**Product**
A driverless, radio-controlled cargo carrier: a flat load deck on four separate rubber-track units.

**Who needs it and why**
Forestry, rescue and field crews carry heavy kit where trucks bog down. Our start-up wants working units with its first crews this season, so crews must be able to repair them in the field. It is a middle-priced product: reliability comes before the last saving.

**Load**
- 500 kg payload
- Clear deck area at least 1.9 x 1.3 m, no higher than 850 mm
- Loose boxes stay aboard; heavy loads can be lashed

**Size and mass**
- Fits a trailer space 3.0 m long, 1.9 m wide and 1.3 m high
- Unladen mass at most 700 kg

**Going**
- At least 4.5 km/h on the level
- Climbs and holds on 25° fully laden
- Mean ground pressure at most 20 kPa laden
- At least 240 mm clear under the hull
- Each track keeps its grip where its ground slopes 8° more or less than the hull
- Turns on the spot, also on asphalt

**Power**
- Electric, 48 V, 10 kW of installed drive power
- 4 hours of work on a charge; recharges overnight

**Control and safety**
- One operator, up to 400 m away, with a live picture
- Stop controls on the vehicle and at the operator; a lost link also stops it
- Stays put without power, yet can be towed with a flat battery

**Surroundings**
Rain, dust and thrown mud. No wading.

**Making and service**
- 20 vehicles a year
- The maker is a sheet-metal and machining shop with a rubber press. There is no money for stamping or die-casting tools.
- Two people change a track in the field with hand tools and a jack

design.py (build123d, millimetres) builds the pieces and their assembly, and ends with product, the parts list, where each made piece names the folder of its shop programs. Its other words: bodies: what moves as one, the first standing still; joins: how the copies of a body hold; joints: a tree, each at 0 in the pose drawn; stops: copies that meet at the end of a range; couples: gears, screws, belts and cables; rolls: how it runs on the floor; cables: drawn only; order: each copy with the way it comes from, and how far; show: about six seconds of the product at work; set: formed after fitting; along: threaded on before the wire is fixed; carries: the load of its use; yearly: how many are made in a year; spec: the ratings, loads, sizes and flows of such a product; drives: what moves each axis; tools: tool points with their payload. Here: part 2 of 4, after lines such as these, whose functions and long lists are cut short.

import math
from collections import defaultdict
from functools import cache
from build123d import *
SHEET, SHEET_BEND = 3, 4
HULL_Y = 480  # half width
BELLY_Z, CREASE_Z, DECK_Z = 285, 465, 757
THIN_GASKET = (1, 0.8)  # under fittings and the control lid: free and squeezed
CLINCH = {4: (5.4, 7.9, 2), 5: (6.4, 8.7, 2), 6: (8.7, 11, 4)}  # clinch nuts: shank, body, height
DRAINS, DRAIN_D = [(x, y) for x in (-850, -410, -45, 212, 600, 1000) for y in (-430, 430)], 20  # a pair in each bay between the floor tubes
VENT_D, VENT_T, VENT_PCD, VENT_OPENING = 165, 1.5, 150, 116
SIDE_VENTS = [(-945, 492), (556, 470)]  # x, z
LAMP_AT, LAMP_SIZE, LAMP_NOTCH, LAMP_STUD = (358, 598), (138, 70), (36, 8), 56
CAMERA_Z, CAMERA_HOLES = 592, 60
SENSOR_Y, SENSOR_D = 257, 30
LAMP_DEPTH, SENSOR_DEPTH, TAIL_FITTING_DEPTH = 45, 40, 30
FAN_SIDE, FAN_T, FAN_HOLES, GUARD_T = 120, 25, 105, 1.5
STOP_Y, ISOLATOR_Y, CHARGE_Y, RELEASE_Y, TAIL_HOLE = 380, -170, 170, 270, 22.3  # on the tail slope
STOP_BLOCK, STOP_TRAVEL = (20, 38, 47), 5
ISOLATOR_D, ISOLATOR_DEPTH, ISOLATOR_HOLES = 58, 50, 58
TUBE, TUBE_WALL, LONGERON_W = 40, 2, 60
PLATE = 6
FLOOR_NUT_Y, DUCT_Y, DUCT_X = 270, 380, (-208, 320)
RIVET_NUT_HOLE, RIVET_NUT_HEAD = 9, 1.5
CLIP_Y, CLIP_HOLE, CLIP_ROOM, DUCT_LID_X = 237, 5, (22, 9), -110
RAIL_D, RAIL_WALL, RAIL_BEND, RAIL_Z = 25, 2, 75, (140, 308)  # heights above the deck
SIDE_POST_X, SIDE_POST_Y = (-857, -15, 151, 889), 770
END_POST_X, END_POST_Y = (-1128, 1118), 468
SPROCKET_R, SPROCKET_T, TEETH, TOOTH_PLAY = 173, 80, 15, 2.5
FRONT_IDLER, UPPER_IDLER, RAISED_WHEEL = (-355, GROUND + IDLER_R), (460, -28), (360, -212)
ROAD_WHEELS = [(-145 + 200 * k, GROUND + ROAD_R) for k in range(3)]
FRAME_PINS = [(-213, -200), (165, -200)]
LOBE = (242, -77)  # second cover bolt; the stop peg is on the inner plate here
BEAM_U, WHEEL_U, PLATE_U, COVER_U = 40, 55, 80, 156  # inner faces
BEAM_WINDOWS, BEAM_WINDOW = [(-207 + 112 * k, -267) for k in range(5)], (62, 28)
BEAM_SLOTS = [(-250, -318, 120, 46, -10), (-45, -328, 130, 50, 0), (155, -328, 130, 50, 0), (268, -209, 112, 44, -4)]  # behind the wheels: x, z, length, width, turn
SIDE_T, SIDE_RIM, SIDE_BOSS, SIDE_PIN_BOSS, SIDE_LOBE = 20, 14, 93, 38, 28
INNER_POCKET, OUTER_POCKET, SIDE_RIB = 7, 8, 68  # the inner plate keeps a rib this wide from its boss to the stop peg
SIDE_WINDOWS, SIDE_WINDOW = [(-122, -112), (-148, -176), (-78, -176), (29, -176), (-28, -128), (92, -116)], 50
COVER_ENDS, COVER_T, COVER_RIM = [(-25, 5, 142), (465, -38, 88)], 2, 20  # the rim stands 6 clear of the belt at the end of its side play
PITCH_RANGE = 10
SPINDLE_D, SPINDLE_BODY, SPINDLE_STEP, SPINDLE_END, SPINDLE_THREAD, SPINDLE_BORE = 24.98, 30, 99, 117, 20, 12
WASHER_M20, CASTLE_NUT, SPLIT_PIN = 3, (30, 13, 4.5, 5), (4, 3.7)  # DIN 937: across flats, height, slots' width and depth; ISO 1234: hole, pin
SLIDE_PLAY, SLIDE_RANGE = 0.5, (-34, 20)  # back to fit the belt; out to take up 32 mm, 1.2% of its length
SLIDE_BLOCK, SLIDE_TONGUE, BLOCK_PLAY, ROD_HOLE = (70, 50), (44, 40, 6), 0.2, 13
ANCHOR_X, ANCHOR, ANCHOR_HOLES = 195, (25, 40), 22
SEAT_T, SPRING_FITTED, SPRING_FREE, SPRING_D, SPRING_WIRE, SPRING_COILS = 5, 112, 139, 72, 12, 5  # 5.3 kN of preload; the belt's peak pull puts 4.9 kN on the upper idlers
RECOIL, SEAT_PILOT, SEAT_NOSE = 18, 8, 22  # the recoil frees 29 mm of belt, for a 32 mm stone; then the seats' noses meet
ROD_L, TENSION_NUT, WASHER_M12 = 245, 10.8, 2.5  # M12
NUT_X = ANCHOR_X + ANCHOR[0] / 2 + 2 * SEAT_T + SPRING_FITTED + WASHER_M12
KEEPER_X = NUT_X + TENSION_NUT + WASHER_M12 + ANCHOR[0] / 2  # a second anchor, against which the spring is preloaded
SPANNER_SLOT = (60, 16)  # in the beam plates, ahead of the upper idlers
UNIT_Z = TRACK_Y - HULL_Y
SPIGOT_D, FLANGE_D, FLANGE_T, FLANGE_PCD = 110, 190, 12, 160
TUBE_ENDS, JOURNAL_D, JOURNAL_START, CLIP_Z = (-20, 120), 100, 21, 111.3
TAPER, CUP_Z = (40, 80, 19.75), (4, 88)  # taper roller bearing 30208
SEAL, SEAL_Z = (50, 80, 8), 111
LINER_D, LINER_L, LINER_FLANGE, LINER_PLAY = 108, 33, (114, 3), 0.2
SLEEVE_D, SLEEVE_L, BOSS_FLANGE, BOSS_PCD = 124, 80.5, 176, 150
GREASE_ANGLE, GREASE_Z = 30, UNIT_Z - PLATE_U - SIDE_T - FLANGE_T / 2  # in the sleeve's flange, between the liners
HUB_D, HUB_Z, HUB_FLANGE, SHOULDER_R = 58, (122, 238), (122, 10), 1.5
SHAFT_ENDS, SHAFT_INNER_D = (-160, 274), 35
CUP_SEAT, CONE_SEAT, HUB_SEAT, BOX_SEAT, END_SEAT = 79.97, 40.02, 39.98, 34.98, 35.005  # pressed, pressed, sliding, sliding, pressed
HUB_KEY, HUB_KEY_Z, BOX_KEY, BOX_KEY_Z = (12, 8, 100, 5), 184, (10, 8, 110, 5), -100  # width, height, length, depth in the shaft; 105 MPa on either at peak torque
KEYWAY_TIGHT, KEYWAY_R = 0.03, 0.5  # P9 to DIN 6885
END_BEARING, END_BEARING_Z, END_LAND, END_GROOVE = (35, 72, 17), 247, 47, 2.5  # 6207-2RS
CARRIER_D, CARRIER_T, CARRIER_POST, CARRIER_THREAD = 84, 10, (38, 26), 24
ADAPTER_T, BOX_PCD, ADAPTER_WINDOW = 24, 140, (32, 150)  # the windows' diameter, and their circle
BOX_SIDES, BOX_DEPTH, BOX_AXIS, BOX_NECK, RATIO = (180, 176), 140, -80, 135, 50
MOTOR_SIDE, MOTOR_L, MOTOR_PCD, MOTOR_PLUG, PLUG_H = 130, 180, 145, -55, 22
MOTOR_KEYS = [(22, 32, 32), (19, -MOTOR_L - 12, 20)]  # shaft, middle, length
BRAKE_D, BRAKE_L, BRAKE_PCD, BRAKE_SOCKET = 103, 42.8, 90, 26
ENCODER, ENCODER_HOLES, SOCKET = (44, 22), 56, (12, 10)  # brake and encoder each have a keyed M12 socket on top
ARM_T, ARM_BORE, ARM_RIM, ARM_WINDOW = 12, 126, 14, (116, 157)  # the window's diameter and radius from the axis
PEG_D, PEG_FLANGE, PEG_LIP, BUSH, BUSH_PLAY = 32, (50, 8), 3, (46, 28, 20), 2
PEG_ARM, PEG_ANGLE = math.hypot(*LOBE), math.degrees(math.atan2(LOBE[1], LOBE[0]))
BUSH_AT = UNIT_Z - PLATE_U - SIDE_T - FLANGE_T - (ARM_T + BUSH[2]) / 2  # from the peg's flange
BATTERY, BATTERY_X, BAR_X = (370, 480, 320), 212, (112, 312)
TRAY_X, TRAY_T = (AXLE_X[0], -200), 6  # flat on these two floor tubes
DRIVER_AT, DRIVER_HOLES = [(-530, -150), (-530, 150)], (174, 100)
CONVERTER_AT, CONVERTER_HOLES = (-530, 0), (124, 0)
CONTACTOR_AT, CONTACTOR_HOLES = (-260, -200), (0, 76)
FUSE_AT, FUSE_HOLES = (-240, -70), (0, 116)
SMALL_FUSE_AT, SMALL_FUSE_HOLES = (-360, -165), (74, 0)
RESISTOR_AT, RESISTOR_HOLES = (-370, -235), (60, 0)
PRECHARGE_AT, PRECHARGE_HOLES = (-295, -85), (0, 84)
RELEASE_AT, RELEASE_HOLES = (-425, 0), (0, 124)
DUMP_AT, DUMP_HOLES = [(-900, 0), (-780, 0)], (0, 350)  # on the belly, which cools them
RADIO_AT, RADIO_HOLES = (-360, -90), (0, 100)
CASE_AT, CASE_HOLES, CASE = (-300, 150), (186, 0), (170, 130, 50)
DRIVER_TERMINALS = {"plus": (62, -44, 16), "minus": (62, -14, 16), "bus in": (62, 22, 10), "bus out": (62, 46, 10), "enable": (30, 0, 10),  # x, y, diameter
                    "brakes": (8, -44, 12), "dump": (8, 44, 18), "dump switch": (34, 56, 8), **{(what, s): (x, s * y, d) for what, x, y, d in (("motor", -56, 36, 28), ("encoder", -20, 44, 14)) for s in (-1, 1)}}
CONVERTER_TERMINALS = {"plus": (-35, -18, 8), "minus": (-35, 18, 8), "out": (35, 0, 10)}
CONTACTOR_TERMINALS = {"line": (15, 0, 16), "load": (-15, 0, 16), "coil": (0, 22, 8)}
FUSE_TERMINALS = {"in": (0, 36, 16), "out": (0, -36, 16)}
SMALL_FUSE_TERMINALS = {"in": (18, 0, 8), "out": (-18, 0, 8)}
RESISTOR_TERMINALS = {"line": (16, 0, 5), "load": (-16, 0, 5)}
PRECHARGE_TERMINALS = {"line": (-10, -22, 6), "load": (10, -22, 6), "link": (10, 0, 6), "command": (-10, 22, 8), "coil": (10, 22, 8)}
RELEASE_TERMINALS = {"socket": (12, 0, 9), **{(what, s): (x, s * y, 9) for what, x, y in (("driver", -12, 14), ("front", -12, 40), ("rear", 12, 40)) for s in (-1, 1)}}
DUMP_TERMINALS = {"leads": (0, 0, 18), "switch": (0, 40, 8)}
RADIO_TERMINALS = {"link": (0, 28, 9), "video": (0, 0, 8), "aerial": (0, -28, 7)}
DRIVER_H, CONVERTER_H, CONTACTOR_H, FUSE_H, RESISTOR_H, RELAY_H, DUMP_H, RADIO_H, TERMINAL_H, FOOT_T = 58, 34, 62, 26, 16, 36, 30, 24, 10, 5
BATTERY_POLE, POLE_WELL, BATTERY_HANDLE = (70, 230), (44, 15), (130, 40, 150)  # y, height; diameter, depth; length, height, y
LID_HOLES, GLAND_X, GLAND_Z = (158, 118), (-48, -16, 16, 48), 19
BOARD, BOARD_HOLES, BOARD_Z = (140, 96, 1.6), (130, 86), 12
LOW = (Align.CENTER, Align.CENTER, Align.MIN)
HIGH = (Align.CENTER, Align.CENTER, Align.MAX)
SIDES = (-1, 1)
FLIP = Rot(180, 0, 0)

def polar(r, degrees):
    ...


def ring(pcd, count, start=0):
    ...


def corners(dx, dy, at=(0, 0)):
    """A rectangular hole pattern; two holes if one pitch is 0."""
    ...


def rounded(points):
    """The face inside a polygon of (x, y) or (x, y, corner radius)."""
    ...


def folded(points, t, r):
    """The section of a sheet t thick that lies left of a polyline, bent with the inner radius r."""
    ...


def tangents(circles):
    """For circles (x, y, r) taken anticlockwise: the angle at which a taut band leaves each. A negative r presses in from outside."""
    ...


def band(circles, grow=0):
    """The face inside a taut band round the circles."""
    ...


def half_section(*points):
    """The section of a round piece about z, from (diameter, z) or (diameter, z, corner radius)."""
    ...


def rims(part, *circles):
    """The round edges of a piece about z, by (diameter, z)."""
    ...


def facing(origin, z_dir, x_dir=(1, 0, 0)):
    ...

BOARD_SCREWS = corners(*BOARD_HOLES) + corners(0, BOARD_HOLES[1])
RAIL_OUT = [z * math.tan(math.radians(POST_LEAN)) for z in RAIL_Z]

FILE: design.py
@cache
def make_spring_seat():
    flange, pilot, top = SPRING_D - 2, SPRING_D - 2 * SPRING_WIRE - 1, SEAT_T + (SPRING_FITTED - RECOIL) / 2
    with BuildPart() as seat:
        revolve(half_section((ROD_HOLE, 0), (flange, 0), (flange, SEAT_T), (pilot, SEAT_T), (pilot, SEAT_T + SEAT_PILOT), (SEAT_NOSE, SEAT_T + SEAT_PILOT), (SEAT_NOSE, top), (ROD_HOLE, top)), Axis.Z)
        chamfer(rims(seat, (ROD_HOLE, 0), (ROD_HOLE, top), (flange, 0), (pilot, SEAT_T + SEAT_PILOT), (SEAT_NOSE, top)), 0.5)
    return seat.part


@cache
def make_recoil_spring():
    with BuildPart() as spring:
        Cylinder(SPRING_D / 2, SPRING_FITTED, align=LOW)
        Hole(SPRING_D / 2 - SPRING_WIRE)
    return spring.part


@cache
def make_tension_anchor():
    with BuildPart() as anchor:
        Box(*ANCHOR, 2 * BEAM_U)
        with Locations(Plane.YZ):
            Hole(ROD_HOLE / 2)
        with Locations(*[facing((0, y, s * BEAM_U), (0, 0, s)) for s in SIDES for _, y in corners(0, ANCHOR_HOLES)]):
            Hole(8 / 2, 18)  # M8
            Hole(6.8 / 2, 22)
    return anchor.part


@cache
def make_beam_plate():
    """Two of these, spaced by the axles, carry all the wheels."""
    x, z = UPPER_IDLER
    outline = [(*FRONT_IDLER, 38), (*ROAD_WHEELS[0], 33), (*ROAD_WHEELS[-1], 33), (x + SLIDE_RANGE[1], z, 40), (ANCHOR_X + 15, z + 18, 24), (0, z, -SPROCKET_R - 10), (*FRAME_PINS[0], 34)]
    with BuildPart() as plate:
        with BuildSketch():
            add(band(outline))
            with Locations(FRONT_IDLER, *ROAD_WHEELS, RAISED_WHEEL, *FRAME_PINS):
                Circle(25 / 2, mode=Mode.SUBTRACT)
            with Locations((x + sum(SLIDE_RANGE) / 2, z)):
                RectangleRounded(SLIDE_RANGE[1] - SLIDE_RANGE[0] + SLIDE_TONGUE[0] + SLIDE_PLAY, SLIDE_TONGUE[1] + SLIDE_PLAY, SLIDE_TONGUE[2], mode=Mode.SUBTRACT)
            with Locations(*[p for at in (ANCHOR_X, KEEPER_X) for p in corners(0, ANCHOR_HOLES, (at, z))]):
                Circle(9 / 2, mode=Mode.SUBTRACT)
            with Locations(*BEAM_WINDOWS):
                SlotOverall(*BEAM_WINDOW, mode=Mode.SUBTRACT)
            for *at, length, width, turn in BEAM_SLOTS:
                with Locations(tuple(at)):
                    SlotOverall(length, width, rotation=turn, mode=Mode.SUBTRACT)
            with Locations((NUT_X + TENSION_NUT / 2 - 1, z)):
                SlotOverall(*SPANNER_SLOT, rotation=90, mode=Mode.SUBTRACT)
            add(rounded([(215, -82, 16), (445, -82, 16), (378, -170, 16), (215, -155, 16)]), mode=Mode.SUBTRACT)
        extrude(amount=PLATE / 2, both=True)
    return plate.part


SIDE_OUTLINE = [(0, 0, SIDE_BOSS), *((*p, SIDE_PIN_BOSS) for p in FRAME_PINS), (*LOBE, SIDE_LOBE)]


@cache
def side_pocket(rib=0):
    with BuildSketch() as pocket:
        add(band(SIDE_OUTLINE, -SIDE_RIM))
        for x, y, r in SIDE_OUTLINE:
            with Locations((x, y)):
                Circle(r - 3, mode=Mode.SUBTRACT)
        if rib:
            with Locations(Rot(0, 0, tangents(SIDE_OUTLINE)[-1] - 90) * Pos(0, SIDE_BOSS - rib)):
                Rectangle(2 * PEG_ARM, 2 * rib, align=Align.MIN, mode=Mode.SUBTRACT)
        fillet(pocket.vertices(), 9)
    return pocket.sketch


def side_plate(pocket, depth, lobe_hole):
    """Hangs the beam from the drive axis; pocketed on both faces, so that it serves left and right."""
    with BuildPart() as plate:
        with BuildSketch():
            add(band(SIDE_OUTLINE))
            Circle(SLEEVE_D / 2, mode=Mode.SUBTRACT)
            for spots, d in ((SIDE_WINDOWS, SIDE_WINDOW), (FRAME_PINS, 25), ([LOBE], lobe_hole), (ring(BOSS_PCD, 6), 10)):  # the last are M10
                with Locations(*spots):
                    Circle(d / 2, mode=Mode.SUBTRACT)
        extrude(amount=SIDE_T / 2, both=True)
        for z in (-SIDE_T / 2, SIDE_T / 2 - depth):
            extrude(Pos(0, 0, z) * pocket, depth, (0, 0, 1), mode=Mode.SUBTRACT)
    return plate.part


@cache
def make_inner_side_plate():
    return side_plate(side_pocket(SIDE_RIB), INNER_POCKET, 25)


@cache
def make_outer_side_plate():
    return side_plate(side_pocket(), OUTER_POCKET, 12)  # M12 for the cover


@cache
def make_cover_face():
    with BuildPart() as face:
        with BuildSketch():
            add(band(COVER_ENDS))
            with Locations((0, 0), LOBE):
                Circle(13.5 / 2, mode=Mode.SUBTRACT)
        extrude(amount=COVER_T / 2, both=True)
    return face.part


@cache
def make_cover_rim():
    """A rolled strip, welded shut in its lower straight."""
    with BuildPart() as strip:
        with BuildSketch():
            add(band(COVER_ENDS))
            add(band(COVER_ENDS, -COVER_T), mode=Mode.SUBTRACT)
            with Locations(Pos(*COVER_ENDS[0][:2]) * Rot(0, 0, tangents(COVER_ENDS)[0] + 90) * Pos(COVER_ENDS[1][0] / 2, -COVER_ENDS[0][2])):
                Rectangle(0.4, 10, mode=Mode.SUBTRACT)
        extrude(amount=COVER_RIM / 2, both=True)
    return strip.part


# ---- Axle and pivot
@cache
def make_axle_tube():
    """Carries the drive shaft inside and the rocking track unit outside."""
    (low, high), spigot, cup = TUBE_ENDS, SPIGOT_D - 0.08, CUP_SEAT
    with BuildPart() as tube:
        revolve(half_section((cup, low), (spigot, low), (spigot, 0), (FLANGE_D, 0), (FLANGE_D, FLANGE_T), (SLEEVE_D, FLANGE_T), (SLEEVE_D, JOURNAL_START), (JOURNAL_D, JOURNAL_START),
                             (JOURNAL_D, CLIP_Z), (96.5, CLIP_Z), (96.5, CLIP_Z + 3.15), (JOURNAL_D, CLIP_Z + 3.15), (JOURNAL_D, high),  # groove to DIN 471
                             (cup, high), (cup, CUP_Z[1]), (72, CUP_Z[1]), (72, CUP_Z[0]), (cup, CUP_Z[0])), Axis.Z)
        chamfer(rims(tube, (cup, low), (cup, high), (spigot, low), (JOURNAL_D, high), (FLANGE_D, 0), (FLANGE_D, FLANGE_T)), 1)
        with Locations(*ring(FLANGE_PCD, 8, 22.5)):
            Hole(13.5 / 2)
    return tube.part


@cache
def make_drive_shaft():
    (low, high), d, collar, cone = SHAFT_ENDS, TAPER[0], CUP_Z[1] + TAPER[2], CUP_Z[0] - TAPER[2]
    step, seat_end, inner, outer = cone - 14, END_BEARING_Z + END_BEARING[2] - 2, BOX_SEAT, END_BEARING[0]
    with BuildPart() as shaft:
        revolve(half_section((0, low), (inner, low), (inner, step - 1), (SHAFT_INNER_D + 2, step), (d, step),  # M40 x 1.5 for the bearing nut
                             (d, cone), (d - 2.4, cone), (d - 2.4, cone + 3), (CONE_SEAT, cone + 3), (CONE_SEAT, collar - 1), (d + 2, collar), (SEAL[0], collar),
                             (SEAL[0], HUB_Z[0]), (HUB_SEAT, HUB_Z[0], SHOULDER_R), (HUB_SEAT, HUB_Z[1] - 1), (outer + 2, HUB_Z[1] - 1), (END_SEAT, HUB_Z[1]),
                             (END_SEAT, seat_end), (outer - 2.4, seat_end), (outer - 2.4, seat_end + 3), (outer, seat_end + 3), (outer, high), (0, high)), Axis.Z)  # M35 x 1.5 for the shaft nut
        chamfer(rims(shaft, (inner, low), (d, step), (SEAL[0], HUB_Z[0]), (outer, high)), 1.2)
        chamfer(rims(shaft, (CONE_SEAT, cone + 3), (HUB_SEAT, HUB_Z[1] - 1), (END_SEAT, seat_end)), 0.5)
        for (width, _, length, depth), z, seat in ((HUB_KEY, HUB_KEY_Z, d), (BOX_KEY, BOX_KEY_Z, SHAFT_INNER_D)):
            with BuildPart(mode=Mode.SUBTRACT) as keyway:
                with BuildSketch(Plane.YZ.offset(seat / 2 - depth)):
                    with Locations((0, z)):
                        SlotOverall(length, width - KEYWAY_TIGHT, rotation=90)
                extrude(amount=depth + 1)
                fillet(keyway.edges().group_by(Axis.X)[0], KEYWAY_R)
    return shaft.part


@cache
def make_stop_arm():
    """Bolted onto the axle tube's flange. The peg's bush runs in its slot, and meets the ends."""
    width, swing = BUSH[0] + 2 * BUSH_PLAY, PITCH_RANGE - math.degrees(BUSH_PLAY / PEG_ARM)
    path = [polar(PEG_ARM, PEG_ANGLE + k * swing) for k in (-1, 0, 1)]
    with BuildPart() as arm:
        with BuildSketch():
            add(band([(0, 0, FLANGE_D / 2), *((*p, width / 2 + ARM_RIM) for p in path)]))
            SlotArc(Edge.make_three_point_arc(*path), width, mode=Mode.SUBTRACT)
            for spots, d in (([(0, 0)], ARM_BORE), (ring(FLANGE_PCD, 8, 22.5), 13.5), ([polar(ARM_WINDOW[1], PEG_ANGLE)], ARM_WINDOW[0])):
                with Locations(*spots):
                    Circle(d / 2, mode=Mode.SUBTRACT)
        extrude(amount=ARM_T / 2, both=True)
    return arm.part


@cache
def make_stop_peg():
    """z = 0 lies on the inner side plate; an M20 x 1.5 nut draws it home. The bush sits in the groove."""
    (flange, t), step, end, top = PEG_FLANGE, PLATE_U - SPINDLE_STEP, PLATE_U - SPINDLE_END, BUSH_AT + BUSH[2]
    with BuildPart() as peg:
        revolve(half_section((0, end), (SPINDLE_THREAD, end), (SPINDLE_THREAD, step - 3), (17.6, step - 3), (17.6, step), (SPINDLE_D, step), (SPINDLE_D, 0), (flange, 0), (flange, t), (PEG_D + 4, t), (PEG_D, t + 2),
                             (PEG_D, BUSH_AT), (BUSH[1], BUSH_AT), (BUSH[1], top), (PEG_D, top), (PEG_D, top + PEG_LIP), (0, top + PEG_LIP)), Axis.Z)
        chamfer(rims(peg, (SPINDLE_THREAD, end), (PEG_D, top + PEG_LIP)), 1.2)
        chamfer(rims(peg, (SPINDLE_D, step), (flange, t)), 0.5)
    return peg.part


@cache
def make_gearbox_adapter():
    """z = 0 lies on the gearbox; the bore centres both the axle tube and the gearbox."""
    with BuildPart() as adapter:
        revolve(half_section((SPIGOT_D, 0), (FLANGE_D, 0), (FLANGE_D, ADAPTER_T), (SPIGOT_D, ADAPTER_T)), Axis.Z)
        chamfer(adapter.edges().filter_by(GeomType.CIRCLE), 1)
        with Locations((0, 0, ADAPTER_T)):
            with Locations(*ring(FLANGE_PCD, 8, 22.5)):
                Hole(12 / 2)  # M12
            with Locations(*ring(BOX_PCD, 4, 45)):
                CounterBoreHole(11 / 2, 18 / 2, 11)
            with Locations(*ring(ADAPTER_WINDOW[1], 4)):
                Hole(ADAPTER_WINDOW[0] / 2)
    return adapter.part


def grease_way():
    """On the rim of the sleeve's flange, with z pointing out."""
    return facing(polar(BOSS_FLANGE / 2, GREASE_ANGLE), (*polar(1, GREASE_ANGLE), 0), (0, 0, 1))


@cache
def make_pivot_sleeve():
    seat, d = UNIT_Z - PLATE_U - SIDE_T - JOURNAL_START - LINER_FLANGE[1], SLEEVE_D - 0.06
    with BuildPart() as sleeve:
        revolve(half_section((LINER_D, 0), (d, 0), (d, seat - FLANGE_T), (BOSS_FLANGE, seat - FLANGE_T), (BOSS_FLANGE, seat), (d, seat), (d, SLEEVE_L), (LINER_D, SLEEVE_L)), Axis.Z)
        chamfer(rims(sleeve, (LINER_D, 0), (LINER_D, SLEEVE_L), (d, 0), (d, SLEEVE_L), (BOSS_FLANGE, seat), (BOSS_FLANGE, seat - FLANGE_T)), 1)
        with Locations(*ring(BOSS_PCD, 6)):
            Hole(11 / 2)
        with Locations(Pos(0, 0, seat - FLANGE_T / 2) * grease_way()):
            Hole(6 / 2, 8)  # M6
            Hole(5 / 2, (BOSS_FLANGE - LINER_D) / 2 + 2)
    return sleeve.part


@cache
def make_pivot_liner():
    (flange, t), bore, d = LINER_FLANGE, JOURNAL_D + 2 * LINER_PLAY, LINER_D + 0.1
    with BuildPart() as liner:
        revolve(half_section((bore, 0), (flange, 0), (flange, t), (d, t), (d, LINER_L), (bore, LINER_L)), Axis.Z)
        chamfer(rims(liner, (bore, 0), (bore, LINER_L), (d, LINER_L)), 0.8)
    return liner.part


@cache
def make_bearing_carrier():
    """Holds the shaft's end bearing in the outer side plate, and the cover on its boss. z = 0 is the plate's outer face."""
    face, d = UNIT_Z + PLATE_U + SIDE_T, SLEEVE_D - 0.06
    low, seat, room, top = END_BEARING_Z - face - 1, END_BEARING_Z + END_BEARING[2] - face + 0.5, SHAFT_ENDS[1] - face + 3, COVER_U - PLATE_U - SIDE_T
    bore, shoulder = END_BEARING[1], END_BEARING[1] - 8
    with BuildPart() as carrier:
        revolve(half_section((bore, low), (CARRIER_D, low), (CARRIER_D, -4), (d, -4), (d, 0), (BOSS_FLANGE, 0), (BOSS_FLANGE, CARRIER_T), (CARRIER_POST[0], CARRIER_T), (CARRIER_POST[1], top), (0, top),
                             (0, room), (shoulder, room), (shoulder, seat), (bore, seat)), Axis.Z)
        chamfer(rims(carrier, (bore, low), (CARRIER_D, low), (d, -4), (BOSS_FLANGE, CARRIER_T)), 1)
        with Locations((0, 0, top)):
            Hole(12 / 2, CARRIER_THREAD)  # M12
            Hole(10.2 / 2, CARRIER_THREAD + 6)
        with Locations(*ring(BOSS_PCD, 6)):
            Hole(11 / 2)
    return carrier.part


@cache
def make_encoder_plate():
    with BuildPart() as plate:
        with BuildSketch():
            Circle(BRAKE_D / 2)
            for spots, d in ((ring(BRAKE_PCD, 3, 90), 5.5), (corners(ENCODER_HOLES, 0), 4), ([(0, 0)], 22)):  # the pair is M4
                with Locations(*spots):
                    Circle(d / 2, mode=Mode.SUBTRACT)
        extrude(amount=PLATE)
    return plate.part


@cache
def make_control_board():
    with BuildPart() as board:
        with BuildSketch():
            Rectangle(*BOARD[:2])
            with Locations(*BOARD_SCREWS):
                Circle(3.2 / 2, mode=Mode.SUBTRACT)
        extrude(amount=BOARD[2])
    return board.part


# ---- Standard parts, to their sizes
def hexagon(across, low, high):
    with BuildPart(mode=Mode.PRIVATE) as prism:
        with BuildSketch(Plane.XY.offset(low)):
            RegularPolygon(across / 2, 6, major_radius=False)
        extrude(amount=high - low)
    return prism.part


def screw(d, length, head, socket=None):
    """A shank below z = 0 under a head; socket: across its flats, floor, top."""
    with BuildPart() as part:
        Cylinder(d / 2, length, align=HIGH)
        chamfer(rims(part, (d, -length)), min(0.6, 0.12 * d))
        add(head)
        if socket:
            add(hexagon(*socket), mode=Mode.SUBTRACT)
    return part.part


@cache
def make_cap_screw(d, length):
    head, key = {5: (8.5, 4), 8: (13, 6), 10: (16, 8)}[d]
    return screw(d, length, Solid.revolve(half_section((0, 0), (head, 0), (head, 0.9 * d), (head - 0.2 * d, d), (0, d)), 360, Axis.Z), (key, 0.45 * d, d))


@cache
def make_button_screw(d, length):
    head, key, high = {3: (5.7, 2), 4: (7.6, 2.5), 5: (9.5, 3), 6: (10.5, 4), 8: (14, 5)}[d] + (0.55 * d,)
    dome = half_section((0, 0), (head, 0), (head, 0.15 * high), (0.9 * head, 0.42 * high), (0.7 * head, 0.76 * high), (0.45 * head, high), (0, high))
    return screw(d, length, Solid.revolve(dome, 360, Axis.Z), (key, 0.35 * high, high))


@cache
def make_tapping_screw():
    """Pan head, 4.2 x 13."""
    return revolved((0, -13), (0.8, -13), (4.2, -9.6), (4.2, 0), (8, 0), (8, 2), (5.2, 3.5), (0, 3.5))


@cache
def make_hex_bolt(d, length):
    across, high = {10: (16, 6.4), 12: (18, 7.5)}[d]
    return screw(d, length, hexagon(across, 0, high))


@cache
def make_nut(d, across, high, collar=0):
    """With a collar: a nylon-insert nut."""
    with BuildPart() as nut:
        add(hexagon(across, 0, high))
        if collar:
            with Locations((0, 0, high)):
                Cone(0.47 * across, 0.4 * across, collar, align=LOW)
        Hole(d / 2)
    return nut.part


@cache
def make_castle_nut():
    across, high, slot, depth = CASTLE_NUT
    with BuildPart() as nut:
        add(hexagon(across, 0, high))
        Hole(SPINDLE_THREAD / 2)
        with Locations(*[Pos(0, 0, high) * Rot(0, 0, turn) for turn in (30, 90, 150)]):
            Box(2 * across, slot, depth, align=HIGH, mode=Mode.SUBTRACT)
    return nut.part


@cache
def make_split_pin():
    """Through a castle nut, from z = 0 down; its legs are opened along x."""
    r, through = SPLIT_PIN[1] / 2, CASTLE_NUT[0] + 2
    with BuildPart() as pin:
        with Locations((0, 0, 1.5)):
            Cylinder(r, through + 1.5, align=HIGH)
        with Locations(Location((0, 0, 3.8), (90, 0, 0))):
            Torus(2.8, r / 2)
        with Locations(*[Location((0, 0, 0.8 - through), (0, s * 60, 0)) for s in SIDES]):
            Box(r * 0.8, r * 1.5, 9, align=HIGH)
    return pin.part


@cache
def make_grease_nipple():
    """DIN 71412 A, M6."""
    with BuildPart() as nipple:
        revolve(half_section((0, -5.5), (4.8, -5.5), (6, -4.9), (6, 3), (4.9, 4.4), (4.9, 5.8), (6.5, 6.8), (6.5, 7.9), (3.2, 10.5), (0, 10.5)), Axis.Z)
        add(hexagon(7, 0, 3))
    return nipple.part


@cache
def make_round(d, bore, length):
    """Washers, studs, standoffs and threaded rod."""
    with BuildPart() as part:
        Cylinder(d / 2, abs(length), align=LOW if length > 0 else HIGH)
        if bore:
            Hole(bore / 2)
    return part.part


def revolved(*points):
    with BuildPart() as part:
        revolve(half_section(*points), Axis.Z)
    return part.part


@cache
def make_rivet_nut():
    return revolved((6, RIVET_NUT_HEAD), (13, RIVET_NUT_HEAD), (13, 0), (8.9, 0), (8.9, -14), (6, -14))


@cache
def make_clinch_nut(d):
    shank, body, high = CLINCH[d]
    return revolved((d, -0.9), (shank, -0.9), (shank, 0), (body, 0), (body, high), (d, high))


@cache
def make_key(width, height, length):
    with BuildPart() as key:
        with BuildSketch():
            SlotOverall(length, width)
        extrude(amount=height)
        chamfer(key.edges().group_by(Axis.Z)[0] + key.edges().group_by(Axis.Z)[-1], 0.4 if width < 8 else 0.6)
    return key.part


def raceway(land, width, groove):
    """The groove in which a single row of balls runs."""
    return [(land, width / 2 - 2 * groove), (land - 2 * groove, width / 2, 2 * groove), (land, width / 2 + 2 * groove)] if groove else []


@cache
def make_inner_ring(bore, outside, width, land, groove=0):
    return revolved((bore + 2, 0), (land, 0), *raceway(land, width, groove), (land, width), (bore + 2, width), (bore, width - 1), (bore, 1))


@cache
def make_outer_ring(bore, outside, width, land, groove=0):
    """With its balls and seals."""
    d, lip = land + 0.4, outside - 10
    return revolved((d, 1), (lip, 1), (lip, 0), (outside - 2, 0), (outside, 1), (outside, width - 1), (outside - 2, width), (lip, width), (lip, width - 1), (d, width - 1),
                    *raceway(d, width, groove)[::-1])


@cache
def make_taper_cup():
    return revolved((64.7, 0), (77, 0), (TAPER[1], 1.5), (TAPER[1], 16), (72.6, 16))


@cache
def make_taper_cone():
    """With its rollers and cage."""
    return revolved((TAPER[0], 1.75), (52, 1.75), (52, 3), (66.1, 3), (72.5, 16), (68, 17.5), (57, 17.5), (57, TAPER[2]), (TAPER[0] + 3, TAPER[2]), (TAPER[0], TAPER[2] - 1.5))


@cache
def make_shaft_seal():
    d, outside, w = SEAL
    return revolved((d, 0.4), (d + 4, 0), (outside - 2, 0), (outside, 0.8), (outside, w - 0.8), (outside - 2, w), (outside - 7, w), (outside - 7, 2.2), (d + 5, 2.2), (d + 6, w - 0.5), (d + 3.6, w - 0.5), (d, 5.8), (d + 3.2, 2))


@cache
def make_o_ring(bore, cord):
    with BuildPart() as seal:
        Torus((bore + cord) / 2, cord / 2)
    return seal.part


@cache
def make_slotted_nut(d, outside, high, slot):
    """A KM bearing nut."""
    with BuildPart() as nut:
        revolve(half_section((d, 0), (outside - 8, 0), (outside, 2), (outside, high), (d, high)), Axis.Z)
        with PolarLocations(outside / 2, 4):
            Box(slot - 1, slot, 20, mode=Mode.SUBTRACT)
    return nut.part


@cache
def make_circlip():
    with BuildPart() as clip:
        with BuildSketch():
            with Locations((0, 1.8)):
                Circle(55.4)
            with Locations((0, -50)):
                RectangleRounded(24, 14, 2)
                with Locations((-8.4, -3.5), (8.4, -3.5)):
                    Circle(3.5 / 2, mode=Mode.SUBTRACT)
                Rectangle(9.8, 30, mode=Mode.SUBTRACT)
            Circle(96.5 / 2, mode=Mode.SUBTRACT)
        extrude(amount=3)
    return clip.part


@cache
def make_eye_bolt():
    """DIN 580 M16."""
    with BuildPart() as bolt:
        revolve(half_section((0, -27), (13.6, -27), (16, -25.8), (16, 0), (35, 0), (35, 5.4), (8, 12), (0, 12)), Axis.Z)
        with Locations(Location((0, 0, 30.5), (90, 0, 0))):
            Torus(24.5, 7)
    return bolt.part


@cache
def make_cable_clip():
    """Its barbed foot is pushed into a hole in a tube's wall."""
    (wide, high), d = CLIP_ROOM, CLIP_HOLE - 0.1
    with BuildPart() as clip:
        with BuildSketch(Plane.YZ):
            with Locations((0, high / 2 + 1.5)):
                RectangleRounded(wide + 3, high + 3, 2.5)
                RectangleRounded(wide, high, 1, mode=Mode.SUBTRACT)
        extrude(amount=4, both=True)
        revolve(half_section((0, 0), (d, 0), (d, -TUBE_WALL), (d + 0.7, -TUBE_WALL - 0.6), (d - 1, -9), (d - 2, -9), (d - 2, -0.5), (0, -0.5)), Axis.Z)
    return clip.part


@cache
def make_hole_plug(d):
    return revolved((0, 1.5), (d + 1, 1.5), (d + 3.5, 0.8), (d + 3.5, 0), (d - 0.1, 0), (d - 0.1, -SHEET), (d + 0.6, -SHEET - 0.6), (d - 1, -9.5), (d - 3, -9.5), (d - 3, 0), (0, 0))


@cache
def make_drain_valve():
    """A rubber grommet with a beak, which lets water out and shuts against a splash. z = 0 is the belly's outer face."""
    d = DRAIN_D - 0.1
    return revolved((1, 12), (4, 12), (16, 2), (d + 6, 2), (d + 6, 0), (d, 0), (d, -SHEET), (d + 3, -SHEET), (d + 1, -SHEET - 1), (13, -SHEET - 1), (13, 2))


@cache
def make_gland():
    with BuildPart() as gland:
        revolve(half_section((0, -8), (12, -8), (12, 7), (15, 7), (15, 17), (11, 22), (0, 22)), Axis.Z)
        add([hexagon(15, 0, 4), hexagon(15, 7, 14)])
        Hole(5 / 2)  # closed on its cable
    return gland.part


# ---- Drive units, as sold
@cache
def make_gearbox_case():
    """z = 0 is the mounting face; the input lies along -x."""
    neck = Plane((-BOX_NECK, 0, BOX_AXIS), (0, 1, 0), (1, 0, 0))
    with BuildPart() as case:
        with BuildSketch():
            RectangleRounded(*BOX_SIDES, 25)
        extrude(amount=-BOX_DEPTH)
        Cylinder(SPIGOT_D / 2 - 0.02, 4, align=LOW)
        with BuildSketch(neck):
            RectangleRounded(MOTOR_SIDE, MOTOR_SIDE, 12)
        extrude(amount=12)
        with Locations(neck):
            Cylinder(50, BOX_NECK - 70, align=LOW)
            Cylinder(SPIGOT_D / 2 + 0.02, 6, align=LOW, mode=Mode.SUBTRACT)
            Cylinder(22.1, BOX_NECK - 40, align=LOW, mode=Mode.SUBTRACT)
            with Locations((0, 0, 19.95)):
                Cylinder(28.1, 20.1, align=LOW, mode=Mode.SUBTRACT)  # the pinion's bearing
            with Locations(*ring(MOTOR_PCD, 4, 45)):
                Cylinder(8 / 2, 12, align=LOW, mode=Mode.SUBTRACT)
        with Locations((0, 0, -20)):
            Cylinder(74, BOX_DEPTH - 32, align=HIGH, mode=Mode.SUBTRACT)
        Hole(27.55)
        with Locations(*ring(BOX_PCD, 4, 45)):
            Cylinder(10 / 2, 18, align=HIGH, mode=Mode.SUBTRACT)
    return case.part


@cache
def make_gearbox_output():
    with BuildPart() as output:
        revolve(half_section((SHAFT_INNER_D, 2), (55, 2), (55, -20.1), (60, -20.1), (60, BOX_AXIS - 12.5), (132, BOX_AXIS - 22), (132, BOX_AXIS - 36), (60, BOX_AXIS - 36),
                             (60, 12.1 - BOX_DEPTH), (55, 12.1 - BOX_DEPTH), (55, -BOX_DEPTH), (SHAFT_INNER_D, -BOX_DEPTH)), Axis.Z)
        Box(SHAFT_INNER_D / 2 + 3.3, BOX_KEY[0], 3 * BOX_DEPTH, align=(Align.MIN, Align.CENTER, Align.CENTER), mode=Mode.SUBTRACT)
    return output.part


@cache
def make_gearbox_input():
    """The motor's socket with the pinion, from the motor's face."""
    with BuildPart() as pinion:
        revolve(half_section((22, 7), (44, 7), (44, 20), (56, 20), (56, 40), (44, 40), (44, BOX_NECK - 70), (24.5, BOX_NECK - 31), (0, BOX_NECK - 31), (0, 57), (22, 57)), Axis.Z)
        Box(13.8, 6, 57, align=(Align.MAX, Align.CENTER, Align.MIN), mode=Mode.SUBTRACT)
    return pinion.part


@cache
def make_motor_stator():
    """z = 0 is the flange; the plug is on +x."""
    with BuildPart() as motor:
        with BuildSketch():
            RectangleRounded(MOTOR_SIDE, MOTOR_SIDE, 12)
            with Locations(*ring(MOTOR_PCD, 4, 45)):
                Circle(9 / 2, mode=Mode.SUBTRACT)
        extrude(amount=-12)
        with BuildSketch():
            RegularPolygon(MOTOR_SIDE / 2 - 1, 8, major_radius=False, rotation=22.5)
        extrude(amount=-MOTOR_L)
        Cylinder(SPIGOT_D / 2, 5, align=LOW)
        with Locations(facing((MOTOR_SIDE / 2 - 1, 0, MOTOR_PLUG), (1, 0, 0), (0, 1, 0))):
            Box(34, 34, 6, align=LOW)
            Cylinder(13, PLUG_H + 1, align=LOW)
        with Locations((0, 0, -22)):
            Cylinder(35.5, MOTOR_L - 44, align=HIGH, mode=Mode.SUBTRACT)
        Hole(12.55)
        with Locations(*[(*p, -MOTOR_L) for p in ring(BRAKE_PCD, 3, 60)]):
            Cylinder(5 / 2, 17, align=LOW, mode=Mode.SUBTRACT)
    return motor.part


@cache
def make_motor_rotor():
    tail = -MOTOR_L - BRAKE_L - PLATE - 18
    with BuildPart() as rotor:
        revolve(half_section((0, 55), (21, 55), (22, 54.5), (22, 5), (25, 5), (25, -22.1), (70, -22.1), (70, 22.1 - MOTOR_L), (25, 22.1 - MOTOR_L), (25, 1 - MOTOR_L),
                             (19, 1 - MOTOR_L), (19, -MOTOR_L - 24), (10, -MOTOR_L - 24), (10, tail), (0, tail)), Axis.Z)
        for d, z, length in MOTOR_KEYS:
            with BuildSketch(Plane.YZ.offset(3.5 - d / 2)):
                with Locations((0, z)):
                    SlotOverall(length, 6, rotation=90)
            extrude(amount=-4, mode=Mode.SUBTRACT)
    return rotor.part


def keyed_socket(r, z):
    """On the -y side of a round body."""
    d, high = SOCKET
    with BuildPart(mode=Mode.PRIVATE) as socket:
        with Locations(Plane.XZ.offset(r - 2) * Pos(0, z)):
            Cylinder(d / 2, high + 2, align=LOW)
            with Locations((d / 2, 0, 4)):
                Box(2, 2, high, align=LOW, mode=Mode.SUBTRACT)
    return socket.part


@cache
def make_brake_body():
    """Coil, springs and armature plate, on three spacer sleeves."""
    with BuildPart() as body:
        revolve(half_section((31, 7), (BRAKE_D - 1, 7), (BRAKE_D - 1, 13), (BRAKE_D - 6, 13), (BRAKE_D - 6, 13.2), (BRAKE_D, 13.2), (BRAKE_D, BRAKE_L - 1), (BRAKE_D - 2, BRAKE_L), (31, BRAKE_L)), Axis.Z)
        with Locations(*ring(BRAKE_PCD, 3, 90)):
            Cylinder(9 / 2, 7, align=LOW)
            Hole(5.3 / 2)
        add(keyed_socket(BRAKE_D / 2, BRAKE_SOCKET))
    return body.part


@cache
def make_brake_disc():
    with BuildPart() as disc:
        revolve(half_section((19, 0), (79, 0), (79, 7), (30, 7), (30, 20), (19, 20)), Axis.Z)
        Box(6, 12.3, 20, align=(Align.CENTER, Align.MIN, Align.MIN), mode=Mode.SUBTRACT)
    return disc.part


@cache
def make_encoder_body():
    with BuildPart() as body:
        with BuildSketch():
            SlotOverall(ENCODER_HOLES + 12, 14)
            with Locations(*corners(ENCODER_HOLES, 0)):
                Circle(4.5 / 2, mode=Mode.SUBTRACT)
        extrude(amount=3)
        Cylinder(ENCODER[0] / 2, ENCODER[1], align=LOW)
        add(keyed_socket(ENCODER[0] / 2, ENCODER[1] / 2))
        Cylinder(10.1, ENCODER[1] - 2, align=LOW, mode=Mode.SUBTRACT)
    return body.part


# ---- Lamps, sensors and electrics, as sold
@cache
def lamp_flange():
    with BuildSketch(mode=Mode.PRIVATE) as flange:
        RectangleRounded(LAMP_SIZE[0] + 12, LAMP_SIZE[1] + 12, 12)
        SlotOverall(2 * LAMP_STUD + 24, LAMP_NOTCH[0] + 14, rotation=90)
        with Locations(*corners(0, 2 * LAMP_STUD)):
            Circle(4.5 / 2, mode=Mode.SUBTRACT)
    return flange.sketch


@cache
def make_lamp_gasket():
    flange = lamp_flange()
    with BuildPart() as gasket:
        with BuildSketch(Plane.XY.offset(-SHEET)):
            add(flange)
            RectangleRounded(*LAMP_SIZE, 8, mode=Mode.SUBTRACT)
            with Locations((0, -LAMP_SIZE[1] / 2)):
                RectangleRounded(LAMP_NOTCH[0], 2 * LAMP_NOTCH[1], 3, mode=Mode.SUBTRACT)
        extrude(amount=-THIN_GASKET[0])
    return gasket.part


@cache
def make_flange_gasket(side, holes, bore):
    """Under the camera and the isolator."""
    with BuildPart() as gasket:
        with BuildSketch():
            RectangleRounded(side, side, 8)
            Circle(bore / 2, mode=Mode.SUBTRACT)
            with Locations(*corners(holes, holes)):
                Circle(5 / 2, mode=Mode.SUBTRACT)
        extrude(amount=THIN_GASKET[0])
    return gasket.part


@cache
def make_lamp_housing():
    """Fitted from behind; z = 0 is the panel's outer face."""
    flange, back = lamp_flange(), SHEET + THIN_GASKET[1]
    with BuildPart() as lamp:
        extrude(Pos(0, 0, -back) * flange, 3, (0, 0, -1))
        with BuildSketch():
            RectangleRounded(LAMP_SIZE[0] - 2, LAMP_SIZE[1] - 2, 7)
        extrude(amount=-LAMP_DEPTH)
        with Locations((0, -LAMP_SIZE[1] / 2, -back)):
            Box(LAMP_NOTCH[0] - 8, 2 * LAMP_NOTCH[1] - 4, back, align=LOW)  # the bracket shows in the notch
        with Locations((0, -9)):
            with GridLocations(40, 0, 3, 1):
                Cone(6, 18, 14, align=HIGH, mode=Mode.SUBTRACT)  # reflectors
        with Locations((0, 21)):
            with GridLocations(18, 0, 7, 1):
                Cone(3, 7.5, 7, align=HIGH, mode=Mode.SUBTRACT)
    return lamp.part


@cache
def make_lamp_lens():
    with BuildPart() as lens:
        with BuildSketch():
            RectangleRounded(LAMP_SIZE[0] - 4, LAMP_SIZE[1] - 4, 6)
        extrude(amount=4)
        chamfer(lens.edges().group_by(Axis.Z)[-1], 1.5)
    return lens.part


@cache
def make_camera():
    with BuildPart() as camera:
        with BuildSketch():
            RectangleRounded(CAMERA_HOLES + 16, CAMERA_HOLES + 16, 8)
            with Locations(*corners(CAMERA_HOLES, CAMERA_HOLES)):
                Circle(5.5 / 2, mode=Mode.SUBTRACT)
        extrude(amount=FOOT_T)
        revolve(half_section((0, -20), (16, -20), (16, 0), (64, 0), (64, 24, 3), (26, 24), (22, 21), (0, 21)), Axis.Z)
    return camera.part


@cache
def make_range_sensor():
    with BuildPart() as sensor:
        revolve(half_section((0, -SENSOR_DEPTH), (SENSOR_D, -SENSOR_DEPTH), (SENSOR_D, 20, 2), (22, 20), (22, 18.5), (0, 18.5)), Axis.Z)
        add(hexagon(42, 2, 12))
    return sensor.part


@cache
def make_fan_frame():
    """z = 0 is the inlet face."""
    with BuildPart() as frame:
        with BuildSketch():
            RectangleRounded(FAN_SIDE, FAN_SIDE, 6)
            Circle(VENT_OPENING / 2 - 1, mode=Mode.SUBTRACT)
            with Locations(*corners(FAN_HOLES, FAN_HOLES)):
                Circle(4.3 / 2, mode=Mode.SUBTRACT)
        extrude(amount=FAN_T)
        with BuildSketch(Plane.XY.offset(FAN_T)):
            Circle(21)
            Rectangle(VENT_OPENING, 4)
            Rectangle(4, VENT_OPENING)
        extrude(amount=-3)
    return frame.part


@cache
def make_fan_guard():
    """Keeps the filter mat off the blades."""
    with BuildPart() as guard:
        with BuildSketch():
            RectangleRounded(FAN_SIDE, FAN_SIDE, 6)
            for r in range(VENT_OPENING // 2 - 2, 10, -10):
                Circle(r, mode=Mode.SUBTRACT)
                Circle(r - 8)
            Rectangle(VENT_OPENING, 3)
            Rectangle(3, VENT_OPENING)
            with Locations(*corners(FAN_HOLES, FAN_HOLES)):
                Circle(4.5 / 2, mode=Mode.SUBTRACT)
        extrude(amount=GUARD_T)
    return guard.part


@cache
def make_fan_rotor():
    with BuildPart() as rotor:
        with Locations((0, 0, FAN_T / 2 - 1)):
            Cylinder(21, FAN_T - 4)
            with Locations(*[Rot(0, 0, 360 * k / 7) * Pos(35, 0) * Rot(40, 0, 0) for k in range(7)]):
                Box(39, 22, 1.2)
    return rotor.part


@cache
def make_stop_button():
    with BuildPart() as body:
        revolve(half_section((0, 4), (18.2, 4), (18.2, 11), (29.5, 11, 1.2), (29.5, 0), (22, 0), (22, -13), (0, -13)), Axis.Z)
    return body.part


@cache
def make_stop_head():
    return revolved((0, 9), (18, 9), (18, 20), (40, 20, 1.5), (40, 39, 9), (0, 39))

@cache
def make_stop_contacts():
    """Clips on behind the button."""
    width, length, depth = STOP_BLOCK
    with BuildPart() as block:
        with BuildSketch(Plane.XY.offset(-13)):
            RectangleRounded(width, length, 2)
        extrude(amount=13 - depth)
    return block.part


@cache
def make_isolator_body():
    with BuildPart() as body:
        with BuildSketch():
            RectangleRounded(ISOLATOR_HOLES + 14, ISOLATOR_HOLES + 14, 7)
            with Locations(*corners(ISOLATOR_HOLES, ISOLATOR_HOLES)):
                Circle(5.5 / 2, mode=Mode.SUBTRACT)
        extrude(amount=FOOT_T)
        Cylinder(ISOLATOR_D / 2, ISOLATOR_DEPTH, align=HIGH)
        with Locations((0, 0, FOOT_T)):
            Hole(6.05, 20)
    return body.part


@cache
def make_isolator_knob():
    with BuildPart() as knob:
        revolve(half_section((0, 16), (52, 16, 3), (52, FOOT_T), (12, FOOT_T), (12, -14), (0, -14)), Axis.Z)
        with BuildSketch(Plane.XY.offset(FOOT_T)):
            SlotOverall(50, 12)
        extrude(amount=28)
    return knob.part


@cache
def make_tail_fitting(d, high):
    """The aerial and the capped sockets."""
    return revolved((0, high), (d, high, 6), (d, 0), (22, 0), (22, -TAIL_FITTING_DEPTH), (0, -TAIL_FITTING_DEPTH))


def module(size, holes, terminals):
    """A unit with a foot plate for M5 screws, and terminals on top."""
    with BuildPart() as unit:
        with BuildSketch():
            RectangleRounded(max(size[0], holes[0] + 14), max(size[1], holes[1] + 14), 4)
            with Locations(*corners(*holes)):
                Circle(5.5 / 2, mode=Mode.SUBTRACT)
        extrude(amount=FOOT_T)
        with BuildSketch():
            RectangleRounded(*size[:2], min(size[:2]) / 8)
        extrude(amount=size[2])
        for x, y, d in terminals.values():
            with Locations((x, y, size[2])):
                Cylinder(d / 2, TERMINAL_H, align=LOW)
    return unit.part


@cache
def make_motor_driver():
    return module((158, 130, DRIVER_H), DRIVER_HOLES, DRIVER_TERMINALS)


@cache
def make_converter():
    return module((108, 74, CONVERTER_H), CONVERTER_HOLES, CONVERTER_TERMINALS)


@cache
def make_contactor():
    return module((60, 60, CONTACTOR_H), CONTACTOR_HOLES, CONTACTOR_TERMINALS)


@cache
def make_main_fuse():
    return module((34, 100, FUSE_H), FUSE_HOLES, FUSE_TERMINALS)


@cache
def make_small_fuse():
    return module((60, 20, FUSE_H), SMALL_FUSE_HOLES, SMALL_FUSE_TERMINALS)


@cache
def make_precharge_resistor():
    return module((46, 16, RESISTOR_H), RESISTOR_HOLES, RESISTOR_TERMINALS)


@cache
def make_precharge_relay():
    return module((44, 68, RELAY_H), PRECHARGE_HOLES, PRECHARGE_TERMINALS)


@cache
def make_release_relay():
    return module((50, 108, RELAY_H), RELEASE_HOLES, RELEASE_TERMINALS)


@cache
def make_dump_resistor():
    return module((60, 330, DUMP_H), DUMP_HOLES, DUMP_TERMINALS)


@cache
def make_radio():
    return module((56, 84, RADIO_H), RADIO_HOLES, RADIO_TERMINALS)


@cache
def make_battery():
    with BuildPart() as battery:
        Box(*BATTERY, align=LOW)
        fillet(battery.edges().filter_by(Axis.Z), 8)
        chamfer(battery.edges().group_by(Axis.Z)[-1], 3)
        with Locations(*[facing((way * BATTERY[0] / 2, y, BATTERY_POLE[1]), (way, 0, 0), (0, 1, 0)) for way, y in ((-1, -BATTERY_POLE[0]), (-1, BATTERY_POLE[0]), (1, CHARGE_Y))]):
            Cylinder(POLE_WELL[0] / 2, POLE_WELL[1], align=HIGH, mode=Mode.SUBTRACT)
            with Locations((0, 0, -POLE_WELL[1])):
                Cylinder(14, TERMINAL_H, align=LOW)  # sunk, touch-proof sockets: two poles in front, the charging port behind
        length, high, y = BATTERY_HANDLE
        with BuildSketch(Plane.XZ.offset(y), Plane.XZ.offset(-y)):
            with Locations((0, BATTERY[2])):
                RectangleRounded(length, 2 * high, 14)
                RectangleRounded(length - 20, 2 * high - 20, 4, mode=Mode.SUBTRACT)
        extrude(amount=6, both=True)
    return battery.part


@cache
def make_control_case():
    length, width, high = CASE
    with BuildPart() as case:
        with BuildSketch():
            RectangleRounded(length + 30, 40, 6)
            with Locations(*corners(*CASE_HOLES)):
                Circle(5.5 / 2, mode=Mode.SUBTRACT)
        extrude(amount=FOOT_T)
        with BuildSketch():
            RectangleRounded(length, width, 6)
        extrude(amount=high)
        with BuildSketch(Plane.XY.offset(3)):
            Rectangle(length - 6, width - 8)
            with Locations(*corners(*LID_HOLES)):
                Circle(5.5, mode=Mode.SUBTRACT)
        extrude(amount=high, mode=Mode.SUBTRACT)
        with Locations(*BOARD_SCREWS):
            Cylinder(3.5, BOARD_Z, align=LOW)
        for spots, d, z in ((BOARD_SCREWS, 3, BOARD_Z), (corners(*LID_HOLES), 4, high)):
            with Locations(*[(*p, z) for p in spots]):
                Hole(d / 2, 9)
        with Locations(*[facing((x, 0, GLAND_Z), (0, 1, 0)) for x in GLAND_X]):
            Hole(12 / 2)
    return case.part


@cache
def make_control_gasket():
    with BuildPart() as gasket:
        with BuildSketch():
            RectangleRounded(*CASE[:2], 6)
            Rectangle(CASE[0] - 6, CASE[1] - 8, mode=Mode.SUBTRACT)
            with Locations(*corners(*LID_HOLES)):
                Circle(5.5)
                Circle(4.5 / 2, mode=Mode.SUBTRACT)
        extrude(amount=THIN_GASKET[0])
    return gasket.part


@cache
def make_control_lid():
    with BuildPart() as lid:
        with BuildSketch():
            RectangleRounded(*CASE[:2], 6)
            with Locations(*corners(*LID_HOLES)):
                Circle(4.5 / 2, mode=Mode.SUBTRACT)
        extrude(amount=3)
    return lid.part


@cache
def make_cable_duct():
    with BuildPart() as duct:
        extrude(Plane.YZ.offset(DUCT_X[0]) * folded([(-30, 40), (-30, 0), (30, 0), (30, 40)], 2, 0.5), DUCT_X[1] - DUCT_X[0], (1, 0, 0))
        with Locations(*[(DUCT_X[0], s * 30, 39) for s in SIDES]):
            Box(DUCT_X[1] - DUCT_X[0], 1, 2, align=(Align.MIN, Align.CENTER, Align.CENTER))  # beads for the lid
        with Locations((TRAY_X[1], 0), (BAR_X[1], 0)):
            Hole(5 / 2)
    return duct.part


@cache
def make_duct_lid():
    half = [(30.6, 40), (30.6, 37.9), (30.1, 37.4), (30.8, 35), (31.8, 35), (31.8, 41.5)]
    with BuildPart() as lid:
        extrude(Plane.YZ.offset(DUCT_LID_X) * rounded(half + [(-y, z) for y, z in half[::-1]]), DUCT_X[1] - DUCT_LID_X, (1, 0, 0))
    return lid.part


# ---- Where every copy stands, what it moves with, and when it goes in
# Steel screws, rods and plain nuts, but for the tension nut, are set with medium thread locker, which also seals them; only the tension rods list it as a join
PLACES, BODIES = defaultdict(list), defaultdict(list, hull=[])
JOINS, JOINTS, COUPLES, STOPS, DRIVES, CABLES, ORDER = [], [], [], [], [], [], []
UP, AFT, FORE = (0, 0, 1), (1, 0, 0), (-1, 0, 0)


def numbers(vector):
    return [round(v, 4) for v in vector]


def axis_of(at):
    return numbers(at.z_axis.direction)


def upright(origin, x_dir=AFT):
    """For a flat piece drawn with y up."""
    return facing(origin, Vector(x_dir).cross(Vector(UP)), x_dir)


def copy(name, at, body="hull"):
    PLACES[name].append(at)
    BODIES[body].append(f"{name}-{len(PLACES[name])}")
    return BODIES[body][-1]


def step(steps, copies, way, travel):
    steps.append({"put": copies, "from": list(way), "travel": travel})
    return copies


def put(steps, name, at, travel, way=None, body="hull"):
    """One copy; it comes down its own z axis unless a way is given."""
    return step(steps, [copy(name, at, body)], way or axis_of(at), travel)[0]


def pattern(steps, name, at, spots, travel, body="hull"):
    """Copies at spots of a face, which come down its z axis together."""
    return step(steps, [copy(name, at * Pos(*p), body) for p in spots], axis_of(at), travel)


def aside(steps, name, inner, **way):
    """Steps that are done on the bench, and go in as one."""
    steps += [{"group": name, "steps": inner}, {"put": ["@" + name], **way}]


def join(how, piece, *others):
    JOINS.extend([piece, other, how] for other in others)


def hinge(name, on, at, axis=(0, 1, 0), **more):
    JOINTS.append({"name": name, "type": "hinge", "on": on, "moves": name, "at": numbers(at.position), "axis": list(axis), **more})
    return name


def rivet_nuts(tube, spots):
    for nut in pattern(ORDER, "Rivet nut", Location(), spots, 20):
        join("crimp", nut, tube)  # pulled up, so that its shank bulges behind the wall


def clinched(name, at, *rows, ribs=(), **way):
    """A sheet goes in with its ribs welded on, and its clinch nuts and studs pressed in; rows: (piece, face, spots); ribs: (piece, x, y, heading). Gives the sheet."""
    bench = []
    sheet = put(bench, name, at, 10)
    for piece, x, y, heading in ribs:
        join("weld", sheet, put(bench, piece, at * Pos(x, y) * Rot(0, 0, heading), 45, (0, 0, -1)))
    for piece, face, spots in rows:
        for fastener in step(bench, [copy(piece, face * Pos(*p) * FLIP) for p in spots], axis_of(face if "Stud" in piece else face * FLIP), 40):
            join("press", fastener, sheet)
    aside(ORDER, name.lower(), bench, **way)
    return sheet


def side_vents(s):
    return [facing((x, s * HULL_Y, z), (0, s, 0), (-s, 0, 0)) for x, z in SIDE_VENTS]


def rail_end(steps, end):
    """The rails across one end of the deck with both corners. Gives the end posts and the side posts."""
    way, posts, side_posts = SIDES[end], {}, {}
    across = step(steps, [copy("End rail", facing((END_POST_X[end] + way * out, 0, DECK_Z + z), UP, (0, 1, 0))) for out, z in zip(RAIL_OUT, RAIL_Z)], UP, 30)
    for s in SIDES:
        posts[s] = put(steps, "Rail post", upright((END_POST_X[end], s * END_POST_Y, DECK_Z), (way, 0, 0)), 20, (0, s, 0))
        bent = [put(steps, f"{('Front', 'Rear')[end]} {level} rail", facing((0, 0, DECK_Z + z), (0, 0, s)), 20, (0, s, 0)) for level, z in zip(("lower", "upper"), RAIL_Z)]
        side_posts[s] = put(steps, "Rail post", upright((SIDE_POST_X[-end], s * SIDE_POST_Y, DECK_Z), (0, s, 0)), 20, (-way, 0, 0))
        join("weld", posts[s], *across, *bent)
        join("weld", side_posts[s], *bent)
    return posts, side_posts
